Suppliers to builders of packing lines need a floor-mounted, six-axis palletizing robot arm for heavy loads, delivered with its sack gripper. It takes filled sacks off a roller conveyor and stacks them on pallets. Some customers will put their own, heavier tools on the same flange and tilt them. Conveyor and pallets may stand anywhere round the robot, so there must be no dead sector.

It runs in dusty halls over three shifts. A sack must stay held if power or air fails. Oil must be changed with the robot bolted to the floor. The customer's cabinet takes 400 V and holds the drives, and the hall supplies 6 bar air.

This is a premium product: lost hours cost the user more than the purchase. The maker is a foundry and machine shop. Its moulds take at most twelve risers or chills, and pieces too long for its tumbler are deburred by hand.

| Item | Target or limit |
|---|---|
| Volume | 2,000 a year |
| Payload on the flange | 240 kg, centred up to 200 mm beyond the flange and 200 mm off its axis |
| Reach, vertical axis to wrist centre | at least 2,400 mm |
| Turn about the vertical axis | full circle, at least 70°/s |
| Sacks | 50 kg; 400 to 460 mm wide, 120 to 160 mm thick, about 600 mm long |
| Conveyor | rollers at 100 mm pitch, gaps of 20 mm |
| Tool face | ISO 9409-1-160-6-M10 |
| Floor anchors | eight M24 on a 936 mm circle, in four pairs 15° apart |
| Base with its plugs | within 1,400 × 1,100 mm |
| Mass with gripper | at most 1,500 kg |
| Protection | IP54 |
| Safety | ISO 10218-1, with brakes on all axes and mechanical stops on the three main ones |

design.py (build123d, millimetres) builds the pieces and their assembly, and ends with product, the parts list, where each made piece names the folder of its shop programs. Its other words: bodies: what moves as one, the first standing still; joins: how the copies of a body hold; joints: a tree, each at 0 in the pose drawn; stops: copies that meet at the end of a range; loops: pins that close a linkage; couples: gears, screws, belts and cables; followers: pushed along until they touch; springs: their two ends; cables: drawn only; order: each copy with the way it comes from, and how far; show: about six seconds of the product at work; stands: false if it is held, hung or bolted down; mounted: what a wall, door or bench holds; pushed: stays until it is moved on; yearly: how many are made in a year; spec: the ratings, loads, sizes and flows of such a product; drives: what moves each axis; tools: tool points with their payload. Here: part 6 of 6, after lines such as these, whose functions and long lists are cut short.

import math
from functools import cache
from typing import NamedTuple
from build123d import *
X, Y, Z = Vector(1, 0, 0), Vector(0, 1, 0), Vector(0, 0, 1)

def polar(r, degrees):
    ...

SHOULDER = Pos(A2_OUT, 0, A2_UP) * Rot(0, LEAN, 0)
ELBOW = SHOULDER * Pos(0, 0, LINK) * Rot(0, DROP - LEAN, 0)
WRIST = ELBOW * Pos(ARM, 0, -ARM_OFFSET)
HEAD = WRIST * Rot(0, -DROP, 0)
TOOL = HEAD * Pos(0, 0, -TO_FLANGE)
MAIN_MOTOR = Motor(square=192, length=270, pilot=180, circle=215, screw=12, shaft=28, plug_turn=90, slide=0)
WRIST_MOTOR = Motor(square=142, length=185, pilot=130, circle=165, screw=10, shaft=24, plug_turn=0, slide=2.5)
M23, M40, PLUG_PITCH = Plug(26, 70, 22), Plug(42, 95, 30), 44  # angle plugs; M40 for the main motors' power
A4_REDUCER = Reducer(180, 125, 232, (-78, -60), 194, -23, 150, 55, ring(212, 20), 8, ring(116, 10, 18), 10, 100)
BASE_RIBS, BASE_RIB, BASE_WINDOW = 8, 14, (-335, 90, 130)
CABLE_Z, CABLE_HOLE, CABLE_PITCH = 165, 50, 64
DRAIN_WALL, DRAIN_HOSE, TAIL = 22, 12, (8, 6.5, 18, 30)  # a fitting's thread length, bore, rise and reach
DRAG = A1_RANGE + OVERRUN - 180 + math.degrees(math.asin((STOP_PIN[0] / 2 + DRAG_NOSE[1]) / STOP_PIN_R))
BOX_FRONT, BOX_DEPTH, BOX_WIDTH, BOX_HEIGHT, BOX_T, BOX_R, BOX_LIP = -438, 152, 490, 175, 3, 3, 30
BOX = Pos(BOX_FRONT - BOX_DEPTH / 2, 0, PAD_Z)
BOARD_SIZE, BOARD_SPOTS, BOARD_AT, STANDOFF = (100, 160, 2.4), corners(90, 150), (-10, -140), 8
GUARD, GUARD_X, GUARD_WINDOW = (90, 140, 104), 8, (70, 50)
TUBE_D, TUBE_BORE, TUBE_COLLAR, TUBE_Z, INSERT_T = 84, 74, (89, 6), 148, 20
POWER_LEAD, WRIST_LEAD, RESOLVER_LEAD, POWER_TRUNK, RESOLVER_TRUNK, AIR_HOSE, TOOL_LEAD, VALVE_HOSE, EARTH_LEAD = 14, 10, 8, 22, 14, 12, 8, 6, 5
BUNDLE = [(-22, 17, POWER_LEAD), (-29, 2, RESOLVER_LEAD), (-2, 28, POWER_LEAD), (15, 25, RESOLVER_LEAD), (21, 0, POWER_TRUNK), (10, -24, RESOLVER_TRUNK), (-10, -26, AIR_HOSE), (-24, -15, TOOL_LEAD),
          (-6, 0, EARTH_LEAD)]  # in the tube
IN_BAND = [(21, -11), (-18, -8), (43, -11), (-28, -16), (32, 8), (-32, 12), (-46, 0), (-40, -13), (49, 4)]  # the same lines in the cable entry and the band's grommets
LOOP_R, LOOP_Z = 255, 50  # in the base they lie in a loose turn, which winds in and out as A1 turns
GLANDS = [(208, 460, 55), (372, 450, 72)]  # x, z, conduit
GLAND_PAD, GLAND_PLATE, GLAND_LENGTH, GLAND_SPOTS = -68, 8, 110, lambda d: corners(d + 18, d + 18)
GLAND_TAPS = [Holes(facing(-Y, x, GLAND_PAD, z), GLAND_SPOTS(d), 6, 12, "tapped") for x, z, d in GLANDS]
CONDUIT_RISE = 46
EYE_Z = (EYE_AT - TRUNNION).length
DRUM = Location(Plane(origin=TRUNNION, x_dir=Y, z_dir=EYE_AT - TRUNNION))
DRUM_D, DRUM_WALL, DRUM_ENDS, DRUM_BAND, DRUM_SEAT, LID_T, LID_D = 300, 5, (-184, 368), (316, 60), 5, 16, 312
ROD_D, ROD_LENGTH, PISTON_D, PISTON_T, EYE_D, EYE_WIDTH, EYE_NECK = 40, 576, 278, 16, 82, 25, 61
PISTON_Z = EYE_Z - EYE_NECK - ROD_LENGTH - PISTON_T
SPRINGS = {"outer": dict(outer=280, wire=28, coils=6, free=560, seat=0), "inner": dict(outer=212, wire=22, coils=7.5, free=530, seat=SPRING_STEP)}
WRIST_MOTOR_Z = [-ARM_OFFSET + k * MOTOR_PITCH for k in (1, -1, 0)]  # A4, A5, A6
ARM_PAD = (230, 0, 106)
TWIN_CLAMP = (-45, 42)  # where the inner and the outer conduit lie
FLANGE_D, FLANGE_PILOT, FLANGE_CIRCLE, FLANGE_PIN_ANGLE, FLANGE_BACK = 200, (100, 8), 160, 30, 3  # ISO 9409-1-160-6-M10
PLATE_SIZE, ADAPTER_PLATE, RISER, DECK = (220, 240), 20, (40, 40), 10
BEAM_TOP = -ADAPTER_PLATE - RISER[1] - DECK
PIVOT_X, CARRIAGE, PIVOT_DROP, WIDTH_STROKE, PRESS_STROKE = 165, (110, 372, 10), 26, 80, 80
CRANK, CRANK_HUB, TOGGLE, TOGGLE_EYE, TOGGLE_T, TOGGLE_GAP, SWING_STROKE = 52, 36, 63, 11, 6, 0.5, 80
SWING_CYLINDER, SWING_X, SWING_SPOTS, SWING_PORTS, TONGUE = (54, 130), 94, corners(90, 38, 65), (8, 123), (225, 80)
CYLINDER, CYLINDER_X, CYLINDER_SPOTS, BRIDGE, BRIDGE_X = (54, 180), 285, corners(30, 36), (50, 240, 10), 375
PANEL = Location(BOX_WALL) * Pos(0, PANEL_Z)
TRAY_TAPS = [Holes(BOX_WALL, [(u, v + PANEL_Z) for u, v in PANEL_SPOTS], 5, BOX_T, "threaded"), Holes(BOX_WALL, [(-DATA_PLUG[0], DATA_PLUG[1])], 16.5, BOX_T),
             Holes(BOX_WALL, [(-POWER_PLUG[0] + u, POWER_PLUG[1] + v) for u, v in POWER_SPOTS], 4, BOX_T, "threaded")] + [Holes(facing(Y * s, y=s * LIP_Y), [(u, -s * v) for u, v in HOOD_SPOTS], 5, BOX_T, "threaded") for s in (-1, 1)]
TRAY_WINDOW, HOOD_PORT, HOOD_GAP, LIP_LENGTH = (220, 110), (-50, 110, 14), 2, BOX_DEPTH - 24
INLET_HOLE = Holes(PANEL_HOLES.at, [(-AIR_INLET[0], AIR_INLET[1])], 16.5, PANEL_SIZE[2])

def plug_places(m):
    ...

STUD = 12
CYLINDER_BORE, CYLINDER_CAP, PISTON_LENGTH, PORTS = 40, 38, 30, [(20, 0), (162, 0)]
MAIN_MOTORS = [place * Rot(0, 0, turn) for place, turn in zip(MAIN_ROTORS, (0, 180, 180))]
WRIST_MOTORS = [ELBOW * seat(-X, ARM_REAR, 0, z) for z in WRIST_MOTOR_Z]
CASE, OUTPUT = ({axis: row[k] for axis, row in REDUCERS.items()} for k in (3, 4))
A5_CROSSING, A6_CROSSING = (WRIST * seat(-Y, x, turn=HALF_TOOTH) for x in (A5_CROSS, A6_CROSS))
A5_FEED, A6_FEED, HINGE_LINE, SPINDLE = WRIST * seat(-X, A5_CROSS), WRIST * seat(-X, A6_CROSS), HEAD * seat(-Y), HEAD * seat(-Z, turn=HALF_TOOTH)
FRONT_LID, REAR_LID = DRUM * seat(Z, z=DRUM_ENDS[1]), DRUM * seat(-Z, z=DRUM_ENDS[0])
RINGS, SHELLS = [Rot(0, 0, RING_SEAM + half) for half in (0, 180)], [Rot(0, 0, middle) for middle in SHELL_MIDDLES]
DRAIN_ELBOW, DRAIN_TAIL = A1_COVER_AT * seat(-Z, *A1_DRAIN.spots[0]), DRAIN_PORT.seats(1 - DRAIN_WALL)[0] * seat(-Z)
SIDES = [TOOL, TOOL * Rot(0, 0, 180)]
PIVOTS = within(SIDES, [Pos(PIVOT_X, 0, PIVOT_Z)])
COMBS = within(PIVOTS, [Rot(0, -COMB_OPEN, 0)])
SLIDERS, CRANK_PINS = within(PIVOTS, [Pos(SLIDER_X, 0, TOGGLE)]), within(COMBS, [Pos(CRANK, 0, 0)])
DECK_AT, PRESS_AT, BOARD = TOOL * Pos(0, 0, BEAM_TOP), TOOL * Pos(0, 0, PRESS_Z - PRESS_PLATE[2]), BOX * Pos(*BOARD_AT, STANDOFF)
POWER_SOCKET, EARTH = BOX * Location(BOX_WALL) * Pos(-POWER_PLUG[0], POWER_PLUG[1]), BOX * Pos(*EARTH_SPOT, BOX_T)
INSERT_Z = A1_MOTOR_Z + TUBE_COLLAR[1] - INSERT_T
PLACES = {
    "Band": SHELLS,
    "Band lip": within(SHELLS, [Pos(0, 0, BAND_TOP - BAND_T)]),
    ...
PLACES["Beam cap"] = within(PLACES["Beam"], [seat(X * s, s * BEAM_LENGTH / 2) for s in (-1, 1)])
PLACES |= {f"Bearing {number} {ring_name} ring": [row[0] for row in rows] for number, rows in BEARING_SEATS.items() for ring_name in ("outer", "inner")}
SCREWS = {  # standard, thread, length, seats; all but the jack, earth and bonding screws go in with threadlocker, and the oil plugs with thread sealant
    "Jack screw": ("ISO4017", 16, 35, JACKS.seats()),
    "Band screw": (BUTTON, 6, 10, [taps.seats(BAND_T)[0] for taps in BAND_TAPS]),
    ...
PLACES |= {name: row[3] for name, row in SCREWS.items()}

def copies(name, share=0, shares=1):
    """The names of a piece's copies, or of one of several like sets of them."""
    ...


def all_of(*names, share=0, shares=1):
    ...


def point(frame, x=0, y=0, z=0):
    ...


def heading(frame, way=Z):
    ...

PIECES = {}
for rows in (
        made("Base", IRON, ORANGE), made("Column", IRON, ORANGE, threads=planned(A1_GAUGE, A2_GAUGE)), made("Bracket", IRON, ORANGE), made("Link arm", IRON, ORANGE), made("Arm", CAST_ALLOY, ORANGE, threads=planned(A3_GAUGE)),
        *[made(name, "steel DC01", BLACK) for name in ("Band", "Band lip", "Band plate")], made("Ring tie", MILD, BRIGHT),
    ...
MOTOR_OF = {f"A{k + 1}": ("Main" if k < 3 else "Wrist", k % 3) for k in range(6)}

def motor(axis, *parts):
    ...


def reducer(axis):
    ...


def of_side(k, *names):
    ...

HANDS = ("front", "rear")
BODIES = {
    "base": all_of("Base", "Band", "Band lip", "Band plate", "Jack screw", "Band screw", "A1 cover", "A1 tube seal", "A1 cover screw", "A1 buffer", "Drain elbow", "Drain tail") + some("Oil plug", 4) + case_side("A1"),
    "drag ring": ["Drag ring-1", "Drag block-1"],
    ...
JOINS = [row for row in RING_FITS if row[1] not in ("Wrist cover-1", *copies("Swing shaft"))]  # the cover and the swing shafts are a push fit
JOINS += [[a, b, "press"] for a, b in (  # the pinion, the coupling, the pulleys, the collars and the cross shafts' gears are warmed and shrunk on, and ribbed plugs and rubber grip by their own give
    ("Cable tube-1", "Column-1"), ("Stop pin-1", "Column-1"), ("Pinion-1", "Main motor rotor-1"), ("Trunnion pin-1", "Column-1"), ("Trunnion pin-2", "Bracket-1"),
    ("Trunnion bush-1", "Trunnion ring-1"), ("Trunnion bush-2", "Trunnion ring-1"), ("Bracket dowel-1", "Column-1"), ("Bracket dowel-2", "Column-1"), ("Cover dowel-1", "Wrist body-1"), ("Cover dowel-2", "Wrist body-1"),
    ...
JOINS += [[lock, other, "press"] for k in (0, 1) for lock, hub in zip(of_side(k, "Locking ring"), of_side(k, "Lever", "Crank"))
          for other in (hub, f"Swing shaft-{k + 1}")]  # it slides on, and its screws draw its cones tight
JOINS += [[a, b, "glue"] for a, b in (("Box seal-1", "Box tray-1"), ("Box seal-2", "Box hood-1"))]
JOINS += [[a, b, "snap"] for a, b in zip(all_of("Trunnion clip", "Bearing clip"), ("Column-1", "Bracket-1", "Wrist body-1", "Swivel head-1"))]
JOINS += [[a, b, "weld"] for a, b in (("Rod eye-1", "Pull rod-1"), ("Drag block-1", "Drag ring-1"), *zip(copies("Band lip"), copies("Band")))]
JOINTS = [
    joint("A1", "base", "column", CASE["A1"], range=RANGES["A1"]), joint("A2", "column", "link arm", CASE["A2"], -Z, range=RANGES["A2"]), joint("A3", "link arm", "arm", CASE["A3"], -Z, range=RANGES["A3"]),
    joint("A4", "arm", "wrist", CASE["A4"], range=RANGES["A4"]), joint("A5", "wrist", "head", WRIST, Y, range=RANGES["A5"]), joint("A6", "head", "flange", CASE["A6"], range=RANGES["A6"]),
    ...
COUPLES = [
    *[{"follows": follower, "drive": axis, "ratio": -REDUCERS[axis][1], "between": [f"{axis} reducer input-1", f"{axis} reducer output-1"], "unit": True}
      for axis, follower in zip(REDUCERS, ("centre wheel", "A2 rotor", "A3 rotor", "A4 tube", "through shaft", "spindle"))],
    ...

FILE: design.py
# Rated: the motor's torque at standstill through its gearing at 85%, or the reducer's rating if that is less. It holds at low speed: at full speed a main motor gives 14 N m
# without a rest, and more only while it accelerates. The counterbalancer takes up to 4600 N m off A2.
RATINGS = {"A1": (4900, 9800, 85), "A2": (7000, 14000, 78), "A3": (6000, 11000, 75), "A4": (1300, 3000, 100), "A5": (1250, 3000, 110), "A6": (700, 1700, 180)}  # N m, N m, degrees a second
DRIVES = [{"joint": axis, "by": motor(axis, "stator", "rotor"), "rated": rated, "peak": peak, "speed": speed, "brake": True, **({"with": "A4"} if axis in ("A5", "A6") else {})} for axis, (rated, peak, speed) in RATINGS.items()]
DRIVES += [{"joint": "press", "by": ["Press cylinder-1", "Press yoke-1"], "rated": 630, "peak": 750, "speed": 200}]
DRIVES += [{"joint": f"{hand} width", "by": of_side(k, "Width cylinder", "Width piston"), "rated": 630, "peak": 750, "speed": 200} for k, hand in enumerate(HANDS)]

DRIVES += [{"joint": f"{hand} swing", "by": of_side(k, "Swing cylinder", "Swing piston"), "rated": 680, "peak": 750, "speed": 150} for k, hand in enumerate(HANDS)]


def via(body, frame, at, way):
    return [body, point(frame, *at), heading(frame, way)]


def cable(d, finish, *runs):
    return {"d": d, "finish": finish, "through": [place for run in runs for place in run]}


def run(body, frame, *places):
    return [via(body, frame, at, way) for at, way in places]


WORLD, UP, BLACK_SHEATH, BLUE_HOSE, YELLOW_HOSE, GREEN_YELLOW = Location(), (0, 0, 1), "black rubber", "#1f7fe0 plastic", "#e6c619 plastic", "#8fc31f plastic"
SOCKETS = [(x, y) for x in (-44, 44) for y in (-34, 0, 34)] + [(0, 73), (0, -73)]  # on the resolver board: A1 to A6, data, range switch
SOCKET_TOP = BOARD_SIZE[2] + 8


def from_box(start, k):
    """Out of the box, through the band, once round inside the base, and up the cable tube."""
    (y, z), (u, v, _) = IN_BAND[k], BUNDLE[k]
    turn = [((*polar(share * (LOOP_R + 1.2 * v), a), LOOP_Z + u), (*polar(1, a - 90 - 40 * (share < 1)), 0)) for share, a in ((1, 130), (1, 45), (1, -45), (0.8, -125))]
    return start + run("base", WORLD, ((BOX_FRONT - 12, y, CABLE_Z + z), X), ((-422, y, CABLE_Z + z), (1, 0, -0.1)), ((BASE_WINDOW[0], y, 135 + z), (1, 0.15, -0.5)), *turn, ((u - 85, v - 25, LOOP_Z + u), (1, 0.5, 0))) + run(
        "column", WORLD, ((u, v, TUBE_Z), UP), ((u, v, INSERT_Z), UP), ((u, v, INSERT_Z + INSERT_T), UP))


def off_power_plug(v):
    return run("base", POWER_SOCKET, ((0, v, -18), -Z))


def off_board(k):
    return run("base", BOARD, ((*SOCKETS[k], SOCKET_TOP), UP))


def into_plug(axis, k):
    size, n = MOTOR_OF[axis]
    m, frames = (MAIN_MOTOR, MAIN_MOTORS) if size == "Main" else (WRIST_MOTOR, WRIST_MOTORS)
    p = M40 if (size, k) == ("Main", 0) else M23
    return run("column" if axis < "A3" else "arm", frames[n] * plug_places(m)[k], ((p.out, 0, -p.length), Z))


def into_gland(k, u, v):
    return run("column", Location(GLAND_TAPS[k].at), ((u, v, -30), Z), ((u, v, GLAND_LENGTH - 30), Z))


def at_lug(body, k, way):
    return run(body, PLACES["Earth lug"][k], ((0, 24, 3), way))


def off_conduit(k):
    return run("arm", ELBOW, (Vector(HARNESS_END[0]) + Vector(0, *polar(14, 45 * k)), HARNESS_END[1]))


def in_clamp(k, name="Conduit clamp"):
    return run("link arm", PLACES[name][k], ((0, -17, CONDUIT_RISE), Y), ((0, 17, CONDUIT_RISE), Y))


def in_twin_clamp(k):
    return run("arm", ELBOW * Pos(ARM_PAD), ((29, TWIN_CLAMP[k], CONDUIT_RISE), -X), ((-34, TWIN_CLAMP[k], CONDUIT_RISE), -X))


def over_wrist(step):
    """From the outer conduit's end, along the arm and over the wrist to the gripper. Its slack is for palletizing, with the flange down, and not for the whole of A4 and A6."""
    x, y, z = ARM_PAD[0], TWIN_CLAMP[1], ARM_PAD[2] + CONDUIT_RISE + step
    return (run("arm", ELBOW, ((x - 34, y, z), -X), ((x - 76, y + 42, z), Y), ((x - 20, y + 84, z - 22), (1, 0.1, -0.5)), ((450, 112, 25 + step), (1, -0.1, -0.1)), ((690, 20, 76 + step), (1, -0.6, 0)))
            + run("wrist", WRIST, ((-180, -92, 104 + step), (1, -0.15, 0)), ((50 + step / 2, -112, 104 + step), (1, 0, -0.5)), ((116 + step, -122, -10), (-0.1, 0, -1)))
            + run("head", HEAD, ((step, -138, -165), (-0.15, 0, -1))))


def to_carriage(hand, side, start, lane, end):
    """From the valves, over the deck's edge, to a place along a carriage. Between the beams the line hangs in a bight, which pays out over the width stroke"""
    frame = side * Pos(0, 0, BEAM_TOP)
    return (run("flange", frame, ((32, start, VALVE_Z), X), ((PLATE_SIZE[0] / 2, 0.75 * lane, DECK + 10), (1, lane / 300, -0.6)), ((PIVOT_X, lane, -BIGHT[0]), X))
            + run(f"{hand} carriage", frame, ((end - 35, 0.8 * lane, -BIGHT[1]), X)))


BIGHT, SWING_SENSOR = (72, 12), 60  # how far under the beams' top a line hangs, and rises again; the sensor's place on its cylinder
HARNESS_END = ((-115, 165, 112), (-0.8, 0, -0.6))
BREAKOUT = ((-495, -58, 172), (0.8, 0.6, 0.1))  # where the resolver leads of A3 to A6 leave their trunk
VALVE_Z = DECK + 18

# Supply, all from the cabinet:
#   drives   600 V link, 6 inverters, fused and limited there: A1 to A3 20 A at standstill and 40 A peak on 4 x 4 mm2 and M40 plugs, A4 to A6 5 A and 16 A on 4 x 1.5 mm2 and M23 plugs;
#            one 40 A module of the power plug for each motor
#   earth    6 mm2 from the power plug to the stud in the box, which is screwed to the base on bare faces, and on to the column and the arm; each motor also by the earth core of its power lead
#   brakes   24 V, 1.2 A each, from the drives' brake outputs, on a pair in each power lead; the two-channel stop circuit drops drives and brakes
#   logic    27 V, 0.3 A, data plug, to the resolver board: a tracking converter for each resolver, all latched together and sent over RS-422 every 125 us. It also reads the A1 range switch,
#            and each motor's thermal protector on the fourth pair of its resolver lead; the cabinet stops a drive whose motor is hot
#   gripper  24 V, 0.5 A, tool lead, to the valve terminal and the cylinders' sensors; air at 6 bar, air inlet, blue hose. One valve each for width, combs and press: each runs from end to end,
#            at the speed that its flow valves set, and stays there if the power fails
CABLES = [
    cable(POWER_LEAD, BLACK_SHEATH, from_box(off_power_plug(-30), 0), run("column", WORLD, ((-165, 25, 550), UP)), into_plug("A1", 0)),
    cable(RESOLVER_LEAD, BLACK_SHEATH, from_box(off_board(0), 1), run("column", WORLD, ((-108, 33, 535), UP)), into_plug("A1", 1)),
    cable(POWER_LEAD, BLACK_SHEATH, from_box(off_power_plug(30), 2), run("column", WORLD, ((110, 28, 500), (1, 0.3, 0)), ((215, 200, 565), (0.2, 1, 0.4))), into_plug("A2", 0)),
    cable(RESOLVER_LEAD, BLACK_SHEATH, from_box(off_board(1), 3), run("column", WORLD, ((120, 30, 520), (1, 0.3, 0)), ((215, 165, 555), (0.2, 1, 0.5))), into_plug("A2", 1)),
    cable(POWER_TRUNK, BLACK_SHEATH, from_box(off_power_plug(0), 4), run("column", WORLD, ((115, 15, 468), X)), into_gland(0, 9, 0)),
    cable(RESOLVER_TRUNK, BLACK_SHEATH, from_box(run("base", WORLD, BREAKOUT), 5), run("column", WORLD, ((110, -14, 452), X)), into_gland(0, -13, 0)),
    cable(EARTH_LEAD, GREEN_YELLOW, off_power_plug(-45), at_lug("base", 0, -Y)),
    cable(EARTH_LEAD, GREEN_YELLOW, from_box(at_lug("base", 1, Y), 8), run("column", WORLD, ((-50, -8, 435), -X)), at_lug("column", 2, -Y)),
    cable(EARTH_LEAD, GREEN_YELLOW, at_lug("column", 2, Y), run("column", WORLD, ((-60, -38, 408), X), ((130, -5, 425), X)), into_gland(0, 0, -19)),
    cable(EARTH_LEAD, GREEN_YELLOW, off_conduit(6), run("arm", ELBOW, ((-185, 155, 45), (-0.6, -0.5, -0.6))), at_lug("arm", 3, -Y)),
    *[cable(RESOLVER_LEAD - 2, BLACK_SHEATH, off_board(k), run("base", WORLD, BREAKOUT)) for k in (2, 3, 4, 5)],
    cable(AIR_HOSE, BLUE_HOSE, from_box(run("base", BOX * PANEL * INLET_HOLE.seats()[0], ((0, 0, -STUD), -Z)), 6), run("column", WORLD, ((90, -24, 505), X), ((300, 20, 480), X)), into_gland(1, 12, 0)),
    cable(TOOL_LEAD, BLACK_SHEATH, from_box(run("base", BOX * TRAY_TAPS[1].seats()[0], ((0, -4, -STUD), -Z)), 7), run("column", WORLD, ((85, -12, 522), X), ((290, 8, 495), X)), into_gland(1, -12, 0)),
    cable(TOOL_LEAD, BLACK_SHEATH, run("base", BOX * TRAY_TAPS[1].seats()[0], ((0, 4, -STUD), -Z)), run("base", BOARD, ((*SOCKETS[6], SOCKET_TOP), -Z))),
    cable(DRAIN_HOSE, BLACK_SHEATH, run("base", DRAIN_ELBOW, ((0, -TAIL[3], TAIL[2]), -Y)), run("base", WORLD, ((0, 315, 108), (0, 1, -0.8))), run("base", DRAIN_TAIL, ((0, 0, TAIL[3]), -Z))),
    cable(VALVE_HOSE, BLACK_SHEATH, run("base", BOX, ((GUARD_X - 20, 52, BOX_HEIGHT + 50), Y), ((*HOOD_PORT[:2], BOX_HEIGHT), -Z), ((-30, -120, 110), -Y)), run("base", BOARD, ((*SOCKETS[7], SOCKET_TOP), -Z))),

    cable(GLANDS[0][2], BLACK_SHEATH, run("column", Location(GLAND_TAPS[0].at), ((0, 0, GLAND_LENGTH - 30), Z), ((0, 0, GLAND_LENGTH), Z)), run("column", WORLD, ((300, -320, 465), (0.85, -0.35, 0.4))),
          run("link arm", SHOULDER, ((62, -292, 20), UP), ((30, -320, 560), UP)), in_clamp(0, "Inner clamp"), run("link arm", SHOULDER, ((55, -330, 1222), (0.65, -0.7, 0.3)), ((160, -382, 1228), (1, -0.1, -0.15))),
          run("arm", ELBOW, ((330, -235, 125), (0.5, 0.85, 0.15))), in_twin_clamp(0), run("arm", ELBOW, ((85, 25, 186), (-0.65, 0.75, 0.1)), ((-10, 152, 160), (-0.85, 0.35, -0.35)), HARNESS_END)),
    cable(GLANDS[1][2], BLACK_SHEATH, run("column", Location(GLAND_TAPS[1].at), ((0, 0, GLAND_LENGTH - 30), Z), ((0, 0, GLAND_LENGTH), Z)), run("column", WORLD, ((405, -392, 485), (0.1, -0.75, 0.65))),
          in_clamp(0), run("link arm", SHOULDER, ((47, -480, 580), (-0.06, 0, 1))), in_clamp(1), run("link arm", SHOULDER, ((150, -455, 1185), (1, 0.1, 0.15))),
          run("arm", ELBOW, ((405, -215, 140), (0.3, 0.95, 0.1))), in_twin_clamp(1)),
    *[cable(d, BLACK_SHEATH, off_conduit(k), run("arm", ELBOW, ((-200, 235 - 20 * k, -20), (-0.1, 0.5, -0.85)), ((-160, 330 - 40 * k, -135), (0.9, 0.4, 0))), into_plug("A3", k)) for k, d in enumerate((POWER_LEAD, RESOLVER_LEAD))],
    *[cable(d, BLACK_SHEATH, off_conduit(2 + 2 * n + k), run("arm", ELBOW, ((-205, 150 - 12 * k, z + 30 - 44 * k if n else z - 10 - 22 * k), (-0.7, -0.4, -0.5 if n else 0.1))), into_plug(f"A{4 + n}", 1 - k))
      for n, z in enumerate(WRIST_MOTOR_Z) for k, d in enumerate((WRIST_LEAD, RESOLVER_LEAD))],

    cable(AIR_HOSE, BLUE_HOSE, over_wrist(0), run("flange", DECK_AT, ((-60, -142, 14), -X), ((-160, -70, 18), Y), ((-95, -8, VALVE_Z), X), ((-32, -8, VALVE_Z), X))),
    cable(TOOL_LEAD, BLACK_SHEATH, over_wrist(11), run("flange", DECK_AT, ((90, -150, 10), X), ((185, -80, 25), Y), ((100, -8, VALVE_Z), -X), ((32, -8, VALVE_Z), -X))),
    *[cable(VALVE_HOSE, YELLOW_HOSE, run("flange", side * Pos(0, 0, BEAM_TOP), ((32, 20 + 8 * k, VALVE_Z), X), ((170 + 70 * k, 45 + 15 * k, 48 + 8 * k), X), ((CYLINDER_X + u - 25, 62, 22), (1, -0.2, -0.2)), ((CYLINDER_X + u, 30, 15), -Y)))
      for side in SIDES for k, (u, v) in enumerate(PORTS)],
    *[cable(VALVE_HOSE, BLUE_HOSE, to_carriage(hand, side, -22 - 7 * k, -64 - 9 * k, PIVOT_X + SWING_X + SWING_PORTS[k]),
            run(f"{hand} carriage", PLACES["Flow valve"][6 + 2 * n + k], ((0, 30, 15), -Y))) for n, (hand, side) in enumerate(zip(HANDS, SIDES)) for k in (0, 1)],
    *[cable(VALVE_HOSE, BLUE_HOSE, run("flange", DECK_AT, ((32, 8 - 7 * k, VALVE_Z + 4), X), ((75, 5 - 9 * k, DECK / 2), -Z)), run("flange", PLACES["Flow valve"][4 + k], ((0, 30, 15), -Y))) for k in (0, 1)],
    *[cable(4, YELLOW_HOSE, to_carriage(hand, side, 17, 70, PIVOT_X + SWING_X + SWING_SENSOR), run(f"{hand} carriage", pivot, ((SWING_X + SWING_SENSOR, SWING_CYLINDER[0] / 2, TOGGLE), -Y)))
      for hand, side, pivot in zip(HANDS, SIDES, PIVOTS)],
    *[cable(4, YELLOW_HOSE, run("flange", side * Pos(0, 0, BEAM_TOP), ((32, 13, VALVE_Z), X), ((190, -10, 32), X), ((CYLINDER_X + 20, -26, 24), X), ((CYLINDER_X + 55, -12, 0), (0.3, 0, -1)))) for side in SIDES],
]


def put(what, way=Z, travel=0, frame=Location(), **words):
    step = {"put": what if isinstance(what, list) else [what] if what[0] == "@" or what[-1].isdigit() else copies(what), **words}
    return step | {"from": heading(frame, way), "travel": travel} if travel else step


def screw_in(name, share=0, shares=1, clear=20):
    """One step for each set of screws that go in the same way."""
    ways = {}
    for copy in copies(name, share, shares):
        ways.setdefault(tuple(round(v, 4) for v in heading(PLACES[name][int(copy.rsplit("-")[-1]) - 1])), []).append(copy)
    return [put(names, way, SCREWS[name][2] + clear) for way, names in ways.items()]


def group(name, steps, *how, **words):
    return [{"group": name, "steps": steps}, put(f"@{name}", *how, **words)]


def bearing(number, k=1):
    return [f"Bearing {number} outer ring-{k}", f"Bearing {number} inner ring-{k}"]


def set_screw(k):
    return screw_in("Set screw", k - 1, len(PLACES["Set screw"]))


def pulley_key(k):
    return put(f"Pulley key-{k}", X, 8, PLACES["Pulley key"][k - 1])


def oil_plugs(*numbers):
    return [step for k in numbers for step in screw_in("Oil plug", k - 1, len(PLACES["Oil plug"]))]


def each(name, way, travel):
    """One step for each copy, which comes along a way of its own place."""
    return [put(copy, way, travel, place) for copy, place in zip(copies(name), PLACES[name])]


def motor_on(axis, *fittings):
    k, frame = MOTOR_OF[axis][1], (MAIN_MOTORS + WRIST_MOTORS)[int(axis[1]) - 1]
    travel = 1200 if axis == "A6" else 400
    steps = group(f"{axis} drive", [put(motor(axis)), *fittings], Z, travel, frame) if fittings else [put(motor(axis), Z, travel, frame)]
    return steps + screw_in(f"{MOTOR_OF[axis][0]} motor screw", k, 3, 300)


def geared_shaft(shaft_copy, gear, rings, frame):
    return [put(gear), put(rings, Z, 30, frame), put(shaft_copy, Z, 60, frame)]


BOX_STEPS = [
    put("Box tray"), put("Box seal-1", X, 160), put("Standoff", -Z, 20), put("Resolver board", Z, 200), *screw_in("Board screw"), put("Connector panel", -X, 20), *screw_in("Panel screw"), put("Panel plug", -X, 20), put("Air inlet", -X, 30),
    put("Data plug", -X, 30), put("Lock nut", X, 200), put("Power plug", -X, 40), *screw_in("Plug screw"),
    *screw_in("Earth screw"), put("Earth nut-1", Z, 30), put("Earth lug-1", Z, 30), put("Earth lug-2", Z, 30), put("Earth nut-2", Z, 30)]
COLUMN_STEPS = [
    put("Column"), put("Cable tube", Z, 600), put("Cable insert", Z, 60), put("Stop pin", -Z, 60), *oil_plugs(1, 2, 3), put("Earth lug-3", Z, 30), *screw_in("Bonding screw", 0, 2),
    put("Ring block", -Z, 60), put("Cam ring", -Z, 100), *screw_in("Ring screw", clear=80), put(copies("Ring tie")[1::2], -Z, 90), put(copies("Ring tie")[::2], -Z, 50), *screw_in("Seam screw"),
    *each("Range cam", X, 30), *screw_in("Cam screw"), put("Gauge cartridge-1", Z, 40), put("Gauge cartridge-2", -Y, 40), *each("A2 buffer", Z, 20),
    put("Gauge guard", -Y, 30), *screw_in("Guard screw"),
    put(["Inner gland-1", "Outer gland-1"], -Y, 100), *screw_in("Gland screw", clear=60), put("Bracket dowel", Z, 40), put("Bracket", Z, 40), *screw_in("Bracket screw")]
BALANCER_STEPS = [  # the springs are longer than drawn: a press holds the piston in until the rod eye is pinned to the link arm
    put("Trunnion ring"), put("Trunnion bush-1", Y, 40), put("Trunnion bush-2", -Y, 40), put("Front drum", Z, 30, DRUM), put("Rear drum", -Z, 30, DRUM),
    *group("front lid", [put("Front lid"), *group("rod guide", [put("Rod guide"), put("Guide bush-1", Z, 60, DRUM), put("Guide bush-2", -Z, 60, DRUM)], -Z, 110, DRUM)], Z, 260, DRUM),
    put(["Outer spring-1", "Inner spring-1"], -Z, 620, DRUM),
    *group("rod", [put("Pull rod"), put("Rod eye", Z, 20, DRUM)], Z, 600, DRUM), put("Piston", -Z, 100, DRUM), *screw_in("Piston screw", clear=80), put("Rear lid", -Z, 50, DRUM), put("Tie rod", Z, 680, DRUM),
    put(copies("Tie nut", 0, 2), Z, 30, DRUM), put(copies("Tie nut", 1, 2), -Z, 30, DRUM), *screw_in("Lid plug")]
HEAD_STEPS = [
    put("Swivel head"), *group("spindle", geared_shaft("A6 spindle", "Splined bevel gear-2", bearing("6006", 2), SPINDLE), -Z, 200), put("Bearing clip-2", -Z, 160), put(reducer("A6"), -Z, 80), *screw_in("A6 case screw"),
    *group("tool flange", [put("Tool flange"), put("Tool dowel", -Z, 30)], -Z, 30), *screw_in("Flange screw"), *oil_plugs(11)]
WRIST_STEPS = [  # each belt is endless: it is laid slack over its pulleys, and its roller is then turned against it
    put("Wrist body"), *group("A6 feed", [put("Splined bevel gear-1"), put(bearing("6006"), Z, 30, A6_FEED)], Z, 160, A6_FEED), put("Bearing clip-1", Z, 130, A6_FEED),
    *[step for k in (1, 2) for step in (*group(f"cross shaft {k}", geared_shaft(f"Cross shaft-{k}", f"Bevel gear-{k}", bearing("6205", k), A5_CROSSING), -Y, 120), put(f"Cross seal-{k}", -Y, 80), put(bearing("6007", 2 + k), -Y, 80))],
    put("Retainer", -Y, 60), *screw_in("Retainer screw", clear=50),
    *group("A5 feed", [put("Hollow bevel gear-1"), put(bearing("6007"), Z, 30, A5_FEED)], Z, 80, A5_FEED), put("Bearing spacer", Z, 50, A5_FEED), *group("head", HEAD_STEPS, X, 260, WRIST),
    put(reducer("A5"), Y, 100), *screw_in("A5 case screw"), *screw_in("A5 output screw"), put("Reducer cap", Y, 20), *oil_plugs(9, 10),
    *group("hollow shaft", geared_shaft("Hollow shaft", "Hollow bevel gear-2", bearing("6007", 2), HINGE_LINE), -Y, 120), put("Head trunnion", -Y, 100), put("Hinge seal", -Y, 60), put(bearing("6813"), -Y, 50),
    put("Trunnion seal", -Y, 60), put(bearing("6005"), -Y, 50), put("Hollow pulley", -Y, 70), put("Through shaft seal", -Y, 50), pulley_key(1), pulley_key(2),
    put("Small pulley-2", -Y, 70), *set_screw(4), put("A6 belt", in_place="wound"), put(of_side(1, "Idler hub", "Idler roller"), -Y, 70), *screw_in("A6 idler screw", clear=40),
    *group("through shaft", [put("Through shaft"), pulley_key(3), put("Small pulley-3", -Y, 50), *set_screw(5), put(bearing("6202"), -Y, 30)], -Y, 300),
    put("Small pulley-1", -Y, 50), *set_screw(3), put("A5 belt", in_place="wound"), put("Idler post", -Y, 70), put(of_side(0, "Idler hub", "Idler roller"), -Y, 50), *screw_in("A5 idler screw"),
    put("Cover dowel", -Y, 70), put("Wrist cover", -Y, 80), *screw_in("Cover screw", clear=40), put("Wrist adapter", -X, 30, WRIST), *screw_in("Adapter screw"),
    *group("A4 reducer", [put(reducer("A4")), put("A5 tube seal", X, 50, WRIST), put("A5 needle bearing", X, 40, WRIST)], -X, 40, WRIST), *screw_in("A4 output screw", clear=40), *group("A4 cap", [put("A4 cap"), put("A4 input seal", -X, 20, WRIST)], -X, 30, WRIST), *oil_plugs(7, 8)]
ARM_STEPS = [  # the wrist goes on first, turned on A4 to bring each of its screws under the driver, and then each shaft finds its spline alone, from the rear.
    # Each belt is endless: it goes in through a motor's opening, that motor's pulley is hooked into it, and the motor is slid outward until the belt is taut
    put("Arm"), put("Earth lug-4", -X, 30, ELBOW), *screw_in("Bonding screw", 1, 2), put("Wrist housing", X, 30, ELBOW), *screw_in("Wrist screw"), *group("wrist", WRIST_STEPS, X, 80, ELBOW),
    *[put(copy, path=[[38 * v for v in heading(ELBOW, X)], [200 * v for v in heading(CASE["A4"], spot)]]) for copy, spot in zip(copies("A4 case screw"), A4_REDUCER.case_spots)],
    *group("A4 tube", [put("A4 tube"), put("A4 pulley", -X, 40, ELBOW), put(bearing("6813", 2), X, 820, ELBOW)], -X, 950, ELBOW), put("Arm belt-1", in_place="threaded"),
    *group("A5 tube", [put("Steady sleeve"), put("A6 needle bearing", X, 60, ELBOW), put("A6 shaft lip seal", X, 50, ELBOW), put("A5 tube-1", -X, 40, ELBOW), put("A5 tube-2", X, 40, ELBOW),
                       put("A5 inner ring", X, 130, ELBOW), put("A5 pulley", -X, 40, ELBOW), put(bearing("6910"), X, 1020, ELBOW)], -X, 1100, ELBOW), put("Arm belt-2", in_place="threaded"),
    *motor_on("A4", put("Motor pulley-1", X, 60, ELBOW), *set_screw(1)), *motor_on("A5", put("Motor pulley-2", X, 80, ELBOW), *set_screw(2)),
    *motor_on("A6", put("Coupling", X, 60, ELBOW), *group("A6 shaft", [put("A6 shaft"), pulley_key(4)], X, 40, ELBOW)),
    put(reducer("A3"), -Y, 320), *screw_in("A3 case screw", clear=40), *oil_plugs(5, 6), *motor_on("A3"), *each("Buffer", Z, 20),
    put("Hatch plug", Y, 30), *screw_in("Arm plug"), put("Gauge cartridge-3", Y, 20), put("Twin clamp", Z, 40, ELBOW), *screw_in("Clamp screw", 3, 4, 40)]


def comb_steps(k):
    comb, side, (low_nuts, top_nuts) = COMBS[k], SIDES[k], (copies("Tine nut", 2 * k + n, 4) for n in (0, 1))
    tines = [put(f"Comb bar-{2 * k + 2}"), put(of_side(k, "Tine"), -Z, 140, comb), put(low_nuts, Z, 60, comb), put(f"Comb bar-{2 * k + 1}", Z, 50, comb), put(top_nuts, Z, 30, comb)]
    (near, far), bushes, rings, levers = of_side(k, "Toggle link"), of_side(k, "Toggle bush"), of_side(k, "Locking ring"), of_side(k, "Lever")
    toggle = [put(near), put(of_side(k, "Toggle pin"), Y, 20, side), *group(f"slider {k + 1}", [put(f"Slider-{k + 1}"), put(bushes[0], Y, 30, side)], Y, 40, side),
              *group(f"crank {k + 1}", [put(f"Crank-{k + 1}"), put(bushes[1], Y, 30, side), put(rings[2], -Y, 30, side)], Y, 40, side), put(far, Y, 20, side)]
    return [
        put(f"Carriage plate-{k + 1}"), *[step for n in range(4 * k + 1, 4 * k + 5) for step in group(f"pillow {n}", [put(f"Pillow block-{n}"), put(bearing("6004", n), Y * (-1) ** n, 20, side)], -Z, 20)],
        *screw_in("Carriage screw", k, 2), *group(f"toggle {k + 1}", toggle, Z, 90), put(f"Slider guide-{k + 1}", X, 280, side), put(of_side(k, "Swing cylinder", "Swing piston"), X, 30, side),
        *screw_in("Toggle screw", k, 2, 50), put(copies("Flow valve", 3 + k, 5), -Y, 20, side), put(f"Driver-{k + 1}", Z, 70), *screw_in("Driver screw", k, 2, 50), put(f"Swing shaft-{k + 1}", Y, 440, side),
        *[put(what, way, 60, side) for *stack, way in zip(of_side(k, "Thrust collar"), levers, rings, (-Y, Y)) for what in stack], *group(f"comb {k + 1}", tines, -X, 60, comb), *screw_in("Bar screw", k, 2)]


GRIPPER_STEPS = [
    put("Deck"), put("Beam", -Z, 30), *each("Beam cap", Z, 20), put("Riser", Z, 30),
    put("Strap-1", -Y, 20), put("Strap-2", Y, 20), *screw_in("Strap screw"), put(all_of("Press cylinder", "Press yoke"), -Z, 100), *screw_in("Press screw", clear=40), put(copies("Flow valve", 2, 5), X, 20),
    put("Valve block", Z, 60), *screw_in("Valve screw", clear=40), put("Press plate", -Z, 20), put("Limiter", -Z, 40), *screw_in("Press plate screw"), put(all_of("Rail", "Guide block"), -Z, 40), *screw_in("Rail screw"), put("Bridge", Z, 20), *screw_in("Bridge screw"),
    *[step for k in (0, 1) for step in (*group(f"carriage {k + 1}", comb_steps(k), -Z, 260), *screw_in("Block screw", k, 2, 60), put(of_side(k, "Width cylinder", "Width piston"), X, 300, SIDES[k]), put(f"Piston nut-{k + 1}", -X, 30, SIDES[k]))],
    *screw_in("Cylinder screw"), put(copies("Flow valve")[:4], Z, 30)]
ORDER = [
    put("Base"), *screw_in("Jack screw"), put(reducer("A1"), Z, 100), *screw_in("A1 case screw", clear=60), put("Centre wheel", Z, 30), *screw_in("Wheel screw"),
    *each("A1 buffer", Z, 20), *group("drag ring", [put("Drag ring"), put("Drag block", Z, 20)], Z, 150), put("Drain tail", -Y, 20), *oil_plugs(4), put("Band plate", -X, 30),
    *[step for k, shell in enumerate(SHELLS) for step in group(f"shell {k + 1}", [put(f"Band-{k + 1}"), put(f"Band lip-{k + 1}", -X, 380, shell)], X, 450, shell)], *screw_in("Band screw"),
    put("Band grommet", -X, 30), *group("box", BOX_STEPS, Z, 320), *screw_in("Tray screw", clear=300), *group("hood", [put("Box hood"), put("Cable entry", -Z, 170), put("Box seal-2", -X, 160), put("Grommet", Z, 20), put("Switch guard", Z, 20), put(all_of("Range switch", "Switch plunger"), X, 150), *screw_in("Switch screw", clear=180)], Z, 320), *screw_in("Hood screw"),
    *group("column", COLUMN_STEPS, Z, 260), *screw_in("A1 output screw", clear=30),
    *group("A1 cover", [put("A1 cover"), put("A1 tube seal", Z, 20), put("Drain elbow", -Z, 20)], -Z, 40), *screw_in("A1 cover screw"), *motor_on("A1", put("Pinion", -Z, 50)),
    *group("link arm", [put("Link arm"), put(reducer("A2"), Y, 40), *screw_in("A2 output screw", clear=60), *screw_in("Link plug"), put("Conduit clamp", -Y, 40),
                        put("Inner clamp", path=[[0, -10, 0], [round(50 * v, 3) for v in heading(SHOULDER, Z)], [0, -200, 0]]), *[step for k in range(3) for step in screw_in("Clamp screw", k, 4, 40)]], -Y, 500),
    *screw_in("A2 case screw", clear=300), *motor_on("A2"), *group("counterbalancer", BALANCER_STEPS, (-1, 0, 0.5), 700),
    put("Trunnion pin-1", Y, 100), put("Trunnion clip-1", Y, 40), put("Trunnion pin-2", -Y, 80), put("Trunnion clip-2", -Y, 20), put("Eye pin", -Y, 200), *screw_in("Keeper screw", clear=40),
    *group("arm", ARM_STEPS, Y, 200), *screw_in("A3 output screw", clear=150),
    put("Adapter plate", -Z, 30), *screw_in("Tool screw"), *group("gripper", GRIPPER_STEPS, -Z, 100),
    *[put(copies("Frame screw", k, 2), path=[[0, 0, 95], [0, side * 200, 0]]) for k, side in enumerate((1, -1))]]


def level(a1, a2, a3, a6, a4=0):
    return {"A1": a1, "A2": a2, "A3": a3, "A4": a4, "A5": -a2 - a3, "A6": a6}


def both(what, value):
    return {f"{hand} {what}": value for hand in HANDS}

product = {
    "name": "Six-axis 240 kg palletizing robot with sack gripper",
    "yearly": 2000,
    "pieces": PIECES,
    "bodies": BODIES,
    "joins": JOINS,
    "joints": JOINTS,
    "stops": [{"joint": "drag ring", "at": s * round(DRAG, 2), "between": ["Drag block-1", f"A1 buffer-{k}"]} for s, k in ((-1, 1), (1, 2))],
    "loops": [{"between": ["pull rod", "link arm"], "at": point(DRUM, z=EYE_Z), "axis": [0, 1, 0]},
              *[{"between": [f"{hand} toggle", f"{hand} comb"], "at": point(pin), "axis": [0, 1, 0]} for hand, pin in zip(HANDS, CRANK_PINS)]],
    "couples": COUPLES,
    "followers": [{"joint": f"plunger {k + 1}", "between": pair, "toward": -1} for k, pair in enumerate(map(list, zip(copies("Switch plunger"), copies("Range cam"))))]
    + [{"joint": "drag ring", "between": ["Drag block-1", "Stop pin-1"], "pushed": True}],
    "springs": [{"copy": f"{name.capitalize()} spring-1", "from": ["pull rod", point(DRUM, z=PISTON_Z + PISTON_T + spring["seat"])], "to": ["drum", point(FRONT_LID, z=-DRUM_SEAT - spring["seat"])]}
                for name, spring in SPRINGS.items()],
    "drives": DRIVES,
    "tools": [{"on": "Tool flange-1", "at": point(TOOL), "payload_kg": 240}],
    "cables": CABLES,
    "order": ORDER,
    "show": [
        {"move": level(0, 3, 4, 0) | both("width", WIDTH_STROKE), "seconds": 0.8},
        {"move": both("swing", SWING_STROKE) | both("width", 0), "seconds": 0.6},
        {"move": {"press": 60}, "seconds": 0.4},
        {"move": level(0, -8, -16, 0), "seconds": 0.9},
        {"move": level(50, 8, -24, 45, 12), "seconds": 1},
        {"move": level(90, 36, -22, 90), "seconds": 1.1},
        {"move": both("swing", 0) | {"press": 0}, "seconds": 0.6},
        {"move": level(70, 6, -14, 70), "seconds": 0.9},
        {"move": level(0, 0, 0, 0), "seconds": 1}],
    "stands": False,
    "mounted": ["Base-1"],
    "spec": {"grams": 1267000 + 45000,  # the robot, and an estimate for the gripper
             "mates": [["Tool flange-1", f"PCD {FLANGE_CIRCLE}"]],
             "loads": [{"on": "Tool flange-1", "newtons": 2400, "way": [0, 0, -1], "at": point(TOOL)}]},
}
